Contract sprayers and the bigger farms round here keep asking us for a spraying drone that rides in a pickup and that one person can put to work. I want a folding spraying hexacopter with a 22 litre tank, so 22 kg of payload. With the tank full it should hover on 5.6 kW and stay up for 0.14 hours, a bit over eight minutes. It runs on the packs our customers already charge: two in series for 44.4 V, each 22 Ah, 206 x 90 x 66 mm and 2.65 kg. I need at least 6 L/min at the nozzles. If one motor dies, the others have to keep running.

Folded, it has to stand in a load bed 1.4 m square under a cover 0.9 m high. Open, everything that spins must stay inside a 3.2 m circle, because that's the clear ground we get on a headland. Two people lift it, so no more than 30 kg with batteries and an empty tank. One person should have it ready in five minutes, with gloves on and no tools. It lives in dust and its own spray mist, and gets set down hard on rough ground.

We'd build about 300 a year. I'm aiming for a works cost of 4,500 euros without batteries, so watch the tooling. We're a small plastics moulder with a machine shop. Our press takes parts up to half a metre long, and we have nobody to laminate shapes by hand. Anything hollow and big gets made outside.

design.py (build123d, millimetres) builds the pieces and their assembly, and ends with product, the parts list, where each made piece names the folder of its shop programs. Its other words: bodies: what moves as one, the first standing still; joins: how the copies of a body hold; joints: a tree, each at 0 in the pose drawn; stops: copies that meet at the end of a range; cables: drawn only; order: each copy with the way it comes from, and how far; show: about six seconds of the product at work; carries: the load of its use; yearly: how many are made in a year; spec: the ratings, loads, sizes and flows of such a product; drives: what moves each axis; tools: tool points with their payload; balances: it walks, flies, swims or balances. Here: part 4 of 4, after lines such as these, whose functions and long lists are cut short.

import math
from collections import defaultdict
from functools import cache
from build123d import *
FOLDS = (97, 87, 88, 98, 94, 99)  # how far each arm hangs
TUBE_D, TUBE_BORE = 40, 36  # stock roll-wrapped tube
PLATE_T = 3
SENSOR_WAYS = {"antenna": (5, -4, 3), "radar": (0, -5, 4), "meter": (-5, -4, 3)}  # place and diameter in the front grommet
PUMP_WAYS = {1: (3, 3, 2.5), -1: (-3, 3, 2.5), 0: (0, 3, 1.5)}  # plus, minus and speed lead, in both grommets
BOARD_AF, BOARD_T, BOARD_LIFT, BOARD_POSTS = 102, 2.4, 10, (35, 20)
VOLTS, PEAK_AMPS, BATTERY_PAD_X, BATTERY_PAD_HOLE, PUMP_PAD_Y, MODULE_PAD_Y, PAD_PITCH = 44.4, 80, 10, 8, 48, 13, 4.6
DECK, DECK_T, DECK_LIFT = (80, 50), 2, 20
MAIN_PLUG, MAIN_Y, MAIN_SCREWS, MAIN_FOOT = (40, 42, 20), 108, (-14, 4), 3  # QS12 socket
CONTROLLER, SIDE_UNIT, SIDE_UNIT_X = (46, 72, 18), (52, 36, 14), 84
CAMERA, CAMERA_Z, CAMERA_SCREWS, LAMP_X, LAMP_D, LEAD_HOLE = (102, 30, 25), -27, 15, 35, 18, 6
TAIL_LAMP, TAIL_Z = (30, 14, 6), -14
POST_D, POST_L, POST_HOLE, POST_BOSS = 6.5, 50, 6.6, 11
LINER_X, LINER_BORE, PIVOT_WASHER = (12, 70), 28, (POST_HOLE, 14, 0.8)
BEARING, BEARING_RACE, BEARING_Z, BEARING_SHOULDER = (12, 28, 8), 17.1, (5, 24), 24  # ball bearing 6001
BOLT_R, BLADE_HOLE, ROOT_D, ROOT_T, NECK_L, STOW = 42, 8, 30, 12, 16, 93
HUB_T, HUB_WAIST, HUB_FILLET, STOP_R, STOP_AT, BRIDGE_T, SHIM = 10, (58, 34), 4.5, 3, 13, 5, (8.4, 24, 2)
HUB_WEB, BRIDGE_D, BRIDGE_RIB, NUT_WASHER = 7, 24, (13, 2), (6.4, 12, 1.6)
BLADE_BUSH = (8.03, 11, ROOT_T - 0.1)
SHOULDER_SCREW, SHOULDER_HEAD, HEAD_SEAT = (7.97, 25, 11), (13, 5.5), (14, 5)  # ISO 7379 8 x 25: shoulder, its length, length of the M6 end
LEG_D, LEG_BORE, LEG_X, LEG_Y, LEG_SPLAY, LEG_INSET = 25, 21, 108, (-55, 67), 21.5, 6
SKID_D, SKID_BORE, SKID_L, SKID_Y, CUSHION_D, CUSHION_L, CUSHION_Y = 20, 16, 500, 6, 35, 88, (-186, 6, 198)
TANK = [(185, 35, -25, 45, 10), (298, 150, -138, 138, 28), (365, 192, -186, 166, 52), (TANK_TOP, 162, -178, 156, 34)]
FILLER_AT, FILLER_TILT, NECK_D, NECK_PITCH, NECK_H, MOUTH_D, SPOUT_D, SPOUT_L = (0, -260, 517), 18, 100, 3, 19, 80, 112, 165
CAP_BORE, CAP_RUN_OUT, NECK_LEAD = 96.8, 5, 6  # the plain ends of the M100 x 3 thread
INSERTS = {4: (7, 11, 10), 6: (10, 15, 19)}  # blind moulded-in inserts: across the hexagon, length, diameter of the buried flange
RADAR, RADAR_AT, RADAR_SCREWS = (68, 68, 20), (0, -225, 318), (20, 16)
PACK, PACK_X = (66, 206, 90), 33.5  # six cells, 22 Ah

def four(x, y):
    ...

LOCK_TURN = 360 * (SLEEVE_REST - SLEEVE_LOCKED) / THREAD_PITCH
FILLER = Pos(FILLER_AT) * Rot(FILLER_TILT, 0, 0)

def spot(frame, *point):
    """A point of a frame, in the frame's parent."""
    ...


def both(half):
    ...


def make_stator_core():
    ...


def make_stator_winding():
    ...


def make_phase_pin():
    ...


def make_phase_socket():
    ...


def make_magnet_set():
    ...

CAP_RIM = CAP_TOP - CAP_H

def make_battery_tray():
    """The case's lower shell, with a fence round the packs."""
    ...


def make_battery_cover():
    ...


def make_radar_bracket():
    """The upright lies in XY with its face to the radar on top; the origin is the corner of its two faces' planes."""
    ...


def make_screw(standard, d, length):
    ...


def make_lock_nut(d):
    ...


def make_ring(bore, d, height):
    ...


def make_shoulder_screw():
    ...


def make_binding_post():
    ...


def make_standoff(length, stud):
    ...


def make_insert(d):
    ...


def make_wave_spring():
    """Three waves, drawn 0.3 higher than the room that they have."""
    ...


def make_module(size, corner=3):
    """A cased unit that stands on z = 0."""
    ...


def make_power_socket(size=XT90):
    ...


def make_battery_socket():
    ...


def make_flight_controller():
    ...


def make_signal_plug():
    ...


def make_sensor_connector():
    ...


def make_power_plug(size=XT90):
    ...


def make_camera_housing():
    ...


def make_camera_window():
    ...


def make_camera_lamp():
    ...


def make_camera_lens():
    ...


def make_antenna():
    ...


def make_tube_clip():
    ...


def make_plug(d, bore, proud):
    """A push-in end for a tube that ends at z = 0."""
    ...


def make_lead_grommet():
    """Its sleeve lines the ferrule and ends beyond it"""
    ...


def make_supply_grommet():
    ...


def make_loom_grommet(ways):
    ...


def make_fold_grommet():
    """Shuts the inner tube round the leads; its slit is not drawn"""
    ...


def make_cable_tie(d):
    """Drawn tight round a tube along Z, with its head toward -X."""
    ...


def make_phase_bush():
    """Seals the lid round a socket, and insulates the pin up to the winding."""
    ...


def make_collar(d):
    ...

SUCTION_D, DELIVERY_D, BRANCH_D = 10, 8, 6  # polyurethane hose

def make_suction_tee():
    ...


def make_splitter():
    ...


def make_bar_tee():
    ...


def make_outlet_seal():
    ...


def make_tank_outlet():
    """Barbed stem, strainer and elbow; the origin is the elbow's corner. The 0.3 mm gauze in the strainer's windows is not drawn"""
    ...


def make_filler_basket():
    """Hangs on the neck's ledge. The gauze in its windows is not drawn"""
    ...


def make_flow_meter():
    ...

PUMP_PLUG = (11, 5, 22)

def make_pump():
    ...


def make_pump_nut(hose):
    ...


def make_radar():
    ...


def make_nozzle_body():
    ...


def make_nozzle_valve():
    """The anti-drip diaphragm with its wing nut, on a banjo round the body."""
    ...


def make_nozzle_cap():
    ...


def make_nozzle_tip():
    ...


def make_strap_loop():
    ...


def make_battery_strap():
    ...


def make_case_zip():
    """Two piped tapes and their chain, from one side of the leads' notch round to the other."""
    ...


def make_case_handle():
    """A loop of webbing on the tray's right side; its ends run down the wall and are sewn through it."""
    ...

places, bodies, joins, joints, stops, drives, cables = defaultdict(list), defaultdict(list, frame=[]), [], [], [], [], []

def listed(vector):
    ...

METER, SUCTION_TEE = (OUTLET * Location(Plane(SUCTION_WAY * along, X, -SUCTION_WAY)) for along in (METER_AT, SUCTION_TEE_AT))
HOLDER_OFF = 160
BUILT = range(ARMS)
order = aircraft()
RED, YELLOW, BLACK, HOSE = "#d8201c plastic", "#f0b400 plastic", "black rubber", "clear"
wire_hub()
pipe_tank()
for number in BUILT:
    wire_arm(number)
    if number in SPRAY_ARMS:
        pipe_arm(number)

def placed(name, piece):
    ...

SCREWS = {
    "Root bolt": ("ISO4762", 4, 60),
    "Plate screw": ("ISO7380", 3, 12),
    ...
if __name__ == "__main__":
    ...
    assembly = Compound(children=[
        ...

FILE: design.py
        *placed("Battery tray", make_battery_tray()),  # Battery tray
        *placed("Battery cover", make_battery_cover()),  # Battery cover
        *placed("Radar bracket", make_radar_bracket()),  # Radar bracket
        *placed("Binding post", make_binding_post()),  # Binding post
        *placed("Pivot washer", make_ring(*PIVOT_WASHER)),  # Pivot washer
        *placed("Blade bush", make_ring(*BLADE_BUSH)),  # Blade bush
        *placed("Shaft washer", make_ring(5.3, 15, 1.2)),  # Shaft washer
        *placed("Board post", make_ring(3, 6, BOARD_LIFT)),  # Board post
        *placed("Deck post", make_standoff(DECK_LIFT, 6)),  # Deck post
        *placed("Insert M4", make_insert(4)),  # Insert M4
        *placed("Insert M6", make_insert(6)),  # Insert M6
        *placed("Stator core", make_stator_core()),  # Stator core
        *placed("Stator winding", make_stator_winding()),  # Stator winding
        *placed("Phase pin", make_phase_pin()),  # Phase pin
        *placed("Phase socket", make_phase_socket()),  # Phase socket
        *placed("Wave spring", make_wave_spring()),  # Wave spring
        *placed("Magnet set", make_magnet_set()),  # Magnet set
        *placed("Arm lamp", make_plug(TUBE_D + 2, TUBE_BORE - 0.2, 12)),  # Arm lamp
        *placed("Lead grommet", make_lead_grommet()),  # Lead grommet
        *placed("Phase bush", make_phase_bush()),  # Phase bush
        *placed("Supply grommet", make_supply_grommet()),  # Supply grommet
        *placed("Loom grommet", make_loom_grommet([*SENSOR_WAYS.values(), *PUMP_WAYS.values()])),  # Loom grommet
        *placed("Pump grommet", make_loom_grommet(PUMP_WAYS.values())),  # Pump grommet
        *placed("Fold grommet", make_fold_grommet()),  # Fold grommet
        *placed("Cable tie", make_cable_tie(LEG_D)),  # Cable tie
        *placed("Motor socket", make_power_socket()),  # Motor socket
        *placed("Motor plug", make_power_plug()),  # Motor plug
        *placed("Signal plug", make_signal_plug()),  # Signal plug
        *placed("Sensor connector", make_sensor_connector()),  # Sensor connector
        *placed("Pump connector", make_module(PUMP_PLUG, 1)),  # Pump connector
        *placed("Battery socket", make_battery_socket()),  # Battery socket
        *placed("Battery plug", make_power_plug(MAIN_PLUG)),  # Battery plug
        *placed("Flight controller", make_flight_controller()),  # Flight controller
        *placed("Power module", make_module(SIDE_UNIT)),  # Power module
        *placed("Receiver", make_module(SIDE_UNIT)),  # Receiver
        *placed("Status lamp", make_module(TAIL_LAMP)),  # Status lamp
        *placed("Antenna", make_antenna()),  # Antenna
        *placed("Camera housing", make_camera_housing()),  # Camera housing
        *placed("Camera window", make_camera_window()),  # Camera window
        *placed("Camera lens", make_camera_lens()),  # Camera lens
        *placed("Camera lamp", make_camera_lamp()),  # Camera lamp
        *placed("Radar", make_radar()),  # Radar
        *placed("Battery pack", make_module(PACK, 6)),  # Battery pack
        *placed("Battery strap", make_battery_strap()),  # Battery strap
        *placed("Case zip", make_case_zip()),  # Case zip
        *placed("Case handle", make_case_handle()),  # Case handle
        *placed("Strap loop", make_strap_loop()),  # Strap loop
        *placed("Tube clip", make_tube_clip()),  # Tube clip
        *placed("Skid plug", make_plug(SKID_D, SKID_BORE + 0.5, 4)),  # Skid plug
        *placed("Filler basket", make_filler_basket()),  # Filler basket
        *placed("Tank outlet", make_tank_outlet()),  # Tank outlet
        *placed("Outlet collar", make_collar(SUCTION_D)),  # Outlet collar
        *placed("Outlet seal", make_outlet_seal()),  # Outlet seal
        *placed("Flow meter", make_flow_meter()),  # Flow meter
        *placed("Suction tee", make_suction_tee()),  # Suction tee
        *placed("Tee collar", make_collar(SUCTION_D)),  # Tee collar
        *placed("Splitter", make_splitter()),  # Splitter
        *placed("Splitter collar", make_collar(DELIVERY_D)),  # Splitter collar
        *placed("Pump", make_pump()),  # Pump
        *placed("Suction nut", make_pump_nut(SUCTION_D)),  # Suction nut
        *placed("Delivery nut", make_pump_nut(DELIVERY_D)),  # Delivery nut
        *placed("Bar tee", make_bar_tee()),  # Bar tee
        *placed("Nozzle body", make_nozzle_body()),  # Nozzle body
        *placed("Nozzle valve", make_nozzle_valve()),  # Nozzle valve
        *placed("Nozzle cap", make_nozzle_cap()),  # Nozzle cap
        *placed("Nozzle tip", make_nozzle_tip()),  # Nozzle tip
        *placed("Nozzle collar", make_collar(BRANCH_D)),  # Nozzle collar
        *placed("Lock nut M3", make_lock_nut(3)),  # Lock nut M3
        *placed("Lock nut M4", make_lock_nut(4)),  # Lock nut M4
        *placed("Blade nut", make_lock_nut(6)),  # Blade nut
        *placed("Blade nut washer", make_ring(*NUT_WASHER)),  # Blade nut washer
        *placed("Swivel nut", make_lock_nut(5)),  # Swivel nut
        *placed("Blade washer", make_ring(*SHIM)),  # Blade washer
        *placed("Bearing outer ring", make_ring(BEARING_RACE + 0.5, *BEARING[1:])),  # Bearing outer ring
        *placed("Bearing inner ring", make_ring(BEARING[0], BEARING_RACE, BEARING[2])),  # Bearing inner ring
        *placed("Root bolt", make_screw(*SCREWS["Root bolt"])),  # Root bolt
        *placed("Plate screw", make_screw(*SCREWS["Plate screw"])),  # Plate screw
        *placed("Socket screw", make_screw(*SCREWS["Socket screw"])),  # Socket screw
        *placed("Post foot screw", make_screw(*SCREWS["Post foot screw"])),  # Post foot screw
        *placed("Button screw M3", make_screw(*SCREWS["Button screw M3"])),  # Button screw M3
        *placed("Leg socket screw", make_screw(*SCREWS["Leg socket screw"])),  # Leg socket screw
        *placed("Shell screw", make_screw(*SCREWS["Shell screw"])),  # Shell screw
        *placed("Ear screw", make_screw(*SCREWS["Ear screw"])),  # Ear screw
        *placed("Post screw", make_screw(*SCREWS["Post screw"])),  # Post screw
        *placed("Fitting screw", make_screw(*SCREWS["Fitting screw"])),  # Fitting screw
        *placed("Pinch screw", make_screw(*SCREWS["Pinch screw"])),  # Pinch screw
        *placed("Case screw", make_screw(*SCREWS["Case screw"])),  # Case screw
        *placed("Lid screw", make_screw(*SCREWS["Lid screw"])),  # Lid screw
        *placed("Motor screw", make_screw(*SCREWS["Motor screw"])),  # Motor screw
        *placed("Shaft screw", make_screw(*SCREWS["Shaft screw"])),  # Shaft screw
        *placed("Hub screw", make_screw(*SCREWS["Hub screw"])),  # Hub screw
        *placed("Blade bolt", make_shoulder_screw()),  # Blade bolt
        *placed("Swivel screw", make_screw(*SCREWS["Swivel screw"])),  # Swivel screw
        *placed("Tee screw", make_screw(*SCREWS["Tee screw"])),  # Tee screw
        *placed("Nozzle screw", make_screw(*SCREWS["Nozzle screw"])),  # Nozzle screw
        *placed("Leg bolt", make_screw(*SCREWS["Leg bolt"])),  # Leg bolt
        *placed("Pump screw", make_screw(*SCREWS["Pump screw"])),  # Pump screw
        *placed("Tank screw", make_screw(*SCREWS["Tank screw"])),  # Tank screw
        *placed("Tank bolt", make_screw(*SCREWS["Tank bolt"])),  # Tank bolt
    ])


def made(name, material, finish, **stock):
    return {name: {"folder": name.lower().replace(" ", "_"), "material": material, "finish": finish, **stock}}


def carbon_tube(d, bore):
    return f"carbon fibre and epoxy tube {d} x {bore}, roll-wrapped, 3K twill, E 70 GPa and 500 MPa or more"


def carbon_sheet(thickness):
    return f"carbon fibre and epoxy sheet {thickness}, quasi-isotropic, 3K twill, E 45 GPa and 400 MPa or more"


def bought(name, finish, material, grams, threads=()):
    return {"bought": name, "finish": finish, "material": material, "grams": grams, **({"threads": threads} if threads else {})}

def tapped(d, points, start, end, male=False):
    return [{"male": male, "d": d, "pitch": {3: 0.5, 4: 0.7, 5: 0.8, 6: 1}[d], "from": [x, y, start], "to": [x, y, end]} for x, y in points]


def filler_thread(male):
    return [{"male": male, "d": NECK_D, "pitch": NECK_PITCH, "from": [0, 0, -NECK_LEAD - 1], "to": [0, 0, CAP_RIM + 1]}]


CARBON, NYLON, COATED, FOAM, BLADE_GREY = "#1d1d1f plastic", "#1b1c1e plastic", "#18181a paint", "#33312f plastic", "#2c2c2e plastic"
SILVER, SHELL_RED, WHITE, TANK_WHITE, COLLET_BLUE = "aluminium", "#dc1420 plastic", "white plastic", "#f2efe8 plastic", "#2a55d8 plastic"
STATOR_UNIT = "wound stator 96 x 16, 36 slots, with three 4 mm pins, brushless motor 100 rpm/V 44.4 V 80 A"
CAMERA_UNIT = "first-person camera with two LED lamps, 5 V 4 W"
OUTLET_UNIT = "barbed tank outlet 18 mm with 50 mesh strainer and 10 mm push-fit elbow"
TEE_UNIT, SPLITTER_UNIT = "push-fit tee 10 mm", "push-fit Y 8 mm"
PUMP_UNIT = "brushless diaphragm pump 5 L/min 0.35 MPa, 44.4 V 60 W, with driver"
NOZZLE_UNIT = "flat-fan spray nozzle 110-02 with anti-drip valve, quick cap and 6 mm push-fit inlet"

pieces = {
    **made("Lower plate", "phenolic laminate", CARBON, stock=carbon_sheet(PLATE_T)),
    **made("Upper plate", "phenolic laminate", CARBON, stock=carbon_sheet(PLATE_T)),
    **made("Avionics deck", "phenolic laminate", CARBON, stock=carbon_sheet(DECK_T)),
    **made("Root clamp", "aluminium A380", COATED),
    **made("Leg post", "aluminium 6061-T6", SILVER),
    **made("Power board", "FR4", "green plastic"),
    **made("Canopy", "ABS", SHELL_RED),
    **made("Skirt", "ABS", SHELL_RED),
    **made("Arm collar", "rubber EPDM", BLACK),
    **made("Mast clamp", "aluminium 6061-T6", COATED),
    **made("Mast", "aluminium 7075-T6", COATED),
    **made("Inner tube", "phenolic laminate", CARBON, stock=carbon_tube(TUBE_D, TUBE_BORE)),
    **made("Outer tube", "phenolic laminate", CARBON, stock=carbon_tube(TUBE_D, TUBE_BORE)),
    **made("Hinge socket", "PA6-GF30", NYLON),
    **made("Pivot fitting", "PA6-GF30", NYLON),
    **made("Tube liner", "aluminium 6061-T6", COATED),
    **made("Lock sleeve", "PA6-GF30", NYLON),
    **made("Motor clamp", "aluminium 6061-T6", SILVER),
    **made("Lead ferrule", "aluminium 6061-T6", SILVER),
    **made("Controller case", "aluminium 6061-T6", SILVER),
    **made("Controller lid", "aluminium 6061-T6", SILVER),
    **made("Gap pad", "silicone", "grey plastic"),
    **made("Controller board", "FR4", "green plastic"),
    **made("Motor base", "aluminium 6061-T6", SILVER),
    **made("Bearing spacer", "aluminium 6061-T6", SILVER),
    **made("Flux ring", "mild steel S235", "black paint"),
    **made("Motor bell", "aluminium 6061-T6", SILVER),
    **made("Motor shaft", "stainless steel 303", "stainless steel"),
    **made("Blade hub", "aluminium 6061-T6", SILVER),
    **made("Blade bridge", "aluminium 6061-T6", SILVER),
    **made("Blade CCW", "PA6-GF30", BLADE_GREY),
    **made("Blade CW", "PA6-GF30", BLADE_GREY),
    **made("Blade holder", "foam", FOAM),
    **made("Nozzle stem", "PA6-GF30", NYLON),
    **made("Nozzle bar", "PA6-GF30", NYLON),
    **made("Leg", "phenolic laminate", CARBON, stock=carbon_tube(LEG_D, LEG_BORE)),
    **made("Skid", "phenolic laminate", CARBON, stock=carbon_tube(SKID_D, SKID_BORE)),
    **made("Skid cushion", "foam", FOAM),
    **made("Leg socket", "aluminium 6061-T6", COATED),
    **made("Skid tee", "PA6-GF30", NYLON),
    **made("Tank clamp", "aluminium 6061-T6", COATED),
    **made("Tank", "HDPE", TANK_WHITE),
    **made("Filler neck", "HDPE", TANK_WHITE),
    **made("Filler cap", "PP", "#0a8fe6 plastic"),
    **made("Cap gasket", "rubber EPDM", BLACK),
    **made("Vent plug", "TPE", WHITE),
    **made("Battery tray", "foam", "#161616 plastic"),
    **made("Battery cover", "foam", "#161616 plastic"),
    **made("Radar bracket", "aluminium 5052-H32", SILVER),
    "Binding post": bought("binding post M5, 6.5 x 50, button head", "stainless steel", "stainless steel 304", 11, tapped(5, [(0, 0)], -POST_L, 14 - POST_L)),
    "Pivot washer": bought("friction washer 6.6 x 14 x 0.8", BLACK, "rubber NBR", 0.1),
    "Blade bush": bought("plain bronze bush 8 x 11 x 12", "brass", "phosphor bronze", 4.5),
    "Blade bolt": bought("shoulder screw ISO 7379 8 x 25, M6, class 12.9, zinc flake", "zinc steel", "alloy steel 42CrMo4", 17,
                         tapped(6, [(0, 0)], -SHOULDER_SCREW[1], -sum(SHOULDER_SCREW[1:]), True)),
    "Blade washer": bought("nylon washer 8.4 x 24 x 2", NYLON, "PA6", 0.9),
    "Wave spring": bought("wave spring washer 22 x 27.5 x 0.3 for a 6001 bearing, 50 N", "steel", "spring steel", 0.5),
    "Shaft washer": bought("washer DIN 9021 M5", "stainless steel", "stainless steel 304", 1.5),
    "Board post": bought("threaded spacer M3 x 10", "brass", "brass C360", 1.5, tapped(3, [(0, 0)], 0, BOARD_LIFT)),
    "Deck post": bought("hexagon standoff M3 x 20, male-female", "brass", "brass C360", 4,
                        tapped(3, [(0, 0)], DECK_LIFT, DECK_LIFT - 8) + tapped(3, [(0, 0)], 0, -6, True)),
    **{f"Insert M{d}": bought(f"blind hexagon rotomoulding insert M{d} with anchor flange", "brass", "brass C360", grams, tapped(d, [(0, 0)], 0, 1 - INSERTS[d][1]))
       for d, grams in ((4, 4), (6, 14))},
    "Stator core": bought(STATOR_UNIT, "steel", "electrical steel M270-35A", 330),
    "Stator winding": bought(STATOR_UNIT, "copper", "copper", 140),
    "Phase pin": bought(STATOR_UNIT, "brass", "brass C360", 2),
    "Phase socket": bought("4 mm gold bullet socket 80 A, board mount", "brass", "brass C360", 1),
    "Magnet set": bought("set of 42 arc magnets N45SH in a spacer cage, 101 x 16", "nickel", "NdFeB", 62),
    "Arm lamp": bought("LED navigation lamp 12 V 1 W for 40 mm tube", "clear", "PC", 14),
    "Lead grommet": bought("four-hole sleeved grommet 18 mm", BLACK, "rubber EPDM", 1),
    "Phase bush": bought("silicone boot for a 4 mm bullet connector, 7 mm hole", BLACK, "silicone", 0.4),
    "Supply grommet": bought("two-lead cable grommet for a 44 mm hole", BLACK, "rubber EPDM", 8),
    "Loom grommet": bought("slit six-hole sealing grommet for a 22 mm hole", BLACK, "rubber EPDM", 2),
    "Pump grommet": bought("slit three-hole sealing grommet for a 22 mm hole", BLACK, "rubber EPDM", 2),
    "Fold grommet": bought("slit three-hole sealing insert 35 mm", BLACK, "rubber EPDM", 3),
    "Cable tie": bought("cable tie 4 mm", NYLON, "PA6", 0.6),
    "Motor socket": bought("Amass XT90PW-M socket 90 A", "yellow plastic", "PA6", 8),
    "Motor plug": bought("Amass XT90-F plug 90 A", "yellow plastic", "PA6", 7),
    "Signal plug": bought("JST GH latching plug", WHITE, "PA6", 0.2),
    "Sensor connector": bought("sealed in-line connector M8, 4 poles, 3 A", NYLON, "PA6", 6),
    "Pump connector": bought("keyed in-line connector, 3 poles, 5 A", "#d8201c plastic", "PA6", 2),
    "Battery socket": bought("QS12 anti-spark connector 250 A, 500 A peak, in its mounting shoe", NYLON, "PA6", 50),
    "Battery plug": bought("QS12 anti-spark plug 250 A, 500 A peak", NYLON, "PA6", 40),
    "Flight controller": bought("agricultural flight controller 5 V 4 W, on adhesive foam", COATED, "aluminium 6061-T6", 87),
    "Power module": bought("power module with CAN hub, 11 to 60 V in, 5 V 3 A out, fused", COATED, "aluminium 6061-T6", 41),
    "Receiver": bought("2.4 GHz radio and video receiver 5 V 1 W", NYLON, "ABS", 25),
    "Status lamp": bought("LED status lamp 5 V 0.5 W, self-adhesive", "clear", "PC", 6),
    "Antenna": bought("GNSS antenna with compass 5 V 0.3 W", WHITE, "ABS", 40),
    "Camera housing": bought(CAMERA_UNIT, NYLON, "ABS", 50, tapped(3, [(x, 0) for x in both(CAMERA_SCREWS)], 0, 8)),
    "Camera window": bought(CAMERA_UNIT, "#0b1a33 plastic", "PC", 4),
    "Camera lens": bought(CAMERA_UNIT, NYLON, "glass", 6),
    "Camera lamp": bought(CAMERA_UNIT, "#f3ecd0 plastic", "PC", 2),
    "Radar": bought("obstacle radar 24 GHz, 5 V 2 W", NYLON, "ABS", 110, tapped(3, four(*RADAR_SCREWS), 0, 8)),
    "Battery pack": bought("lithium polymer pack 6S 22.2 V 22 Ah 25C with protection and thermistor", "#30343a plastic", "PVC", 2650),
    "Battery strap": bought("hook-and-loop webbing strap 50 mm", "#202022 plastic", "fabric", 22),
    "Case zip": bought("nylon zip no. 5 with piped tapes", "#262628 plastic", "fabric", 14),
    "Case handle": bought("webbing carrying handle 20 mm", "#202022 plastic", "fabric", 6),
    "Filler basket": bought("sprayer filler basket 72 x 70, 30 mesh", WHITE, "PP", 14),
    "Strap loop": bought("footman loop 50 mm", "stainless steel", "stainless steel 304", 11),
    "Tube clip": bought("hose clip for 40 mm tube", NYLON, "PA6", 2.5),
    "Skid plug": bought("rubber tube plug 20 mm", BLACK, "rubber EPDM", 3),
    "Tank outlet": bought(OUTLET_UNIT, NYLON, "PP", 24),
    "Outlet collar": bought(OUTLET_UNIT, COLLET_BLUE, "acetal (POM)", 0.6),
    "Outlet seal": bought("top-hat tank grommet 18 mm for a 22 mm hole", BLACK, "rubber FKM", 2),
    "Flow meter": bought("turbine flow meter 0.5 to 10 L/min, 5 V 0.1 W", NYLON, "acetal (POM)", 30),
    "Suction tee": bought(TEE_UNIT, NYLON, "PBT-GF30", 16),
    "Tee collar": bought(TEE_UNIT, COLLET_BLUE, "acetal (POM)", 0.6),
    "Splitter": bought(SPLITTER_UNIT, NYLON, "PBT-GF30", 14),
    "Splitter collar": bought(SPLITTER_UNIT, COLLET_BLUE, "acetal (POM)", 0.5),
    "Pump": bought(PUMP_UNIT, NYLON, "PA6-GF30", 380),
    "Suction nut": bought(PUMP_UNIT, "#1284c8 plastic", "PP", 4),
    "Delivery nut": bought(PUMP_UNIT, "#1284c8 plastic", "PP", 4),
    "Bar tee": bought("push-fit reducing tee 8 to 6 mm with mounting lug", NYLON, "PBT-GF30", 9),
    "Nozzle body": bought(NOZZLE_UNIT, NYLON, "PA6", 9),
    "Nozzle valve": bought(NOZZLE_UNIT, NYLON, "PA6", 13),
    "Nozzle cap": bought(NOZZLE_UNIT, "#d8201c plastic", "PA6", 6),
    "Nozzle tip": bought(NOZZLE_UNIT, "#f0b400 plastic", "acetal (POM)", 1),
    "Nozzle collar": bought(NOZZLE_UNIT, COLLET_BLUE, "acetal (POM)", 0.3),
    "Lock nut M3": {"bought": "ISO10511 M3", "finish": "stainless steel"},
    "Lock nut M4": {"bought": "ISO10511 M4", "finish": "stainless steel"},
    "Blade nut": {"bought": "ISO7040 M6", "finish": "stainless steel"},
    "Swivel nut": {"bought": "ISO7040 M5", "finish": "stainless steel"},
    "Blade nut washer": {"bought": "ISO7089 M6", "finish": "stainless steel"},
    "Bearing outer ring": {"bought": "BEARING 6001"},
    "Bearing inner ring": {"bought": "BEARING 6001"},
    **{name: {"bought": f"{standard} {'M' * (standard != 'TAPPING')}{d}x{length}", "finish": "stainless steel"} for name, (standard, d, length) in SCREWS.items()},
}
pieces["Filler neck"]["threads"], pieces["Filler cap"]["threads"] = filler_thread(True), filler_thread(False)
pieces["Pinch screw"]["finish"] = "blackened steel"
pieces["Battery strap"]["flexible"] = True  # drawn closed, without its hook-and-loop overlap
for springy in ("Wave spring", "Cable tie"):
    pieces[springy]["flexible"] = True


def every(name, value):
    return {name.format(k + 1): value(k) for k in BUILT}


product = {
    "name": "Folding agricultural spraying hexacopter, 22 L",
    "yearly": 300,
    "pieces": pieces,
    "bodies": dict(bodies),
    "joins": joins,
    "joints": joints,
    "stops": stops,
    "drives": drives,
    "tools": [{"on": "Tank-1", "at": [0, 0, TANK[2][0]], "payload_kg": 22}],
    "carries": [{"on": ["Tank-1"], "newtons": 216}],
    "balances": True,
    "cables": cables,
    "order": order,
    "show": [
        {"move": every("holder {}", lambda k: HOLDER_OFF), "seconds": 0.6},
        {"move": every("fold {}", lambda k: FOLDS[k]), "seconds": 1.6},
        {"move": {**every("lock {}", lambda k: LOCK_TURN), **every("blade {}a", lambda k: -STOW), **every("blade {}b", lambda k: STOW)}, "seconds": 1.4},
        {"light": True, "seconds": 0.4},
        {"move": every("rotor {}", lambda k: (-1) ** k * 1800), "seconds": 2.5, "steady": True},
    ],
    "spec": {"grams": 24000, "volts": VOLTS, "watts": 5600, "run_hours": 0.14,
             "flows": [{"of": "water", "bar": 0.1, "in": listed(spot(FILLER, 0, 0, -NECK_H)), "out": listed(spot(SUCTION_TEE)), "bore": 5}]},
}
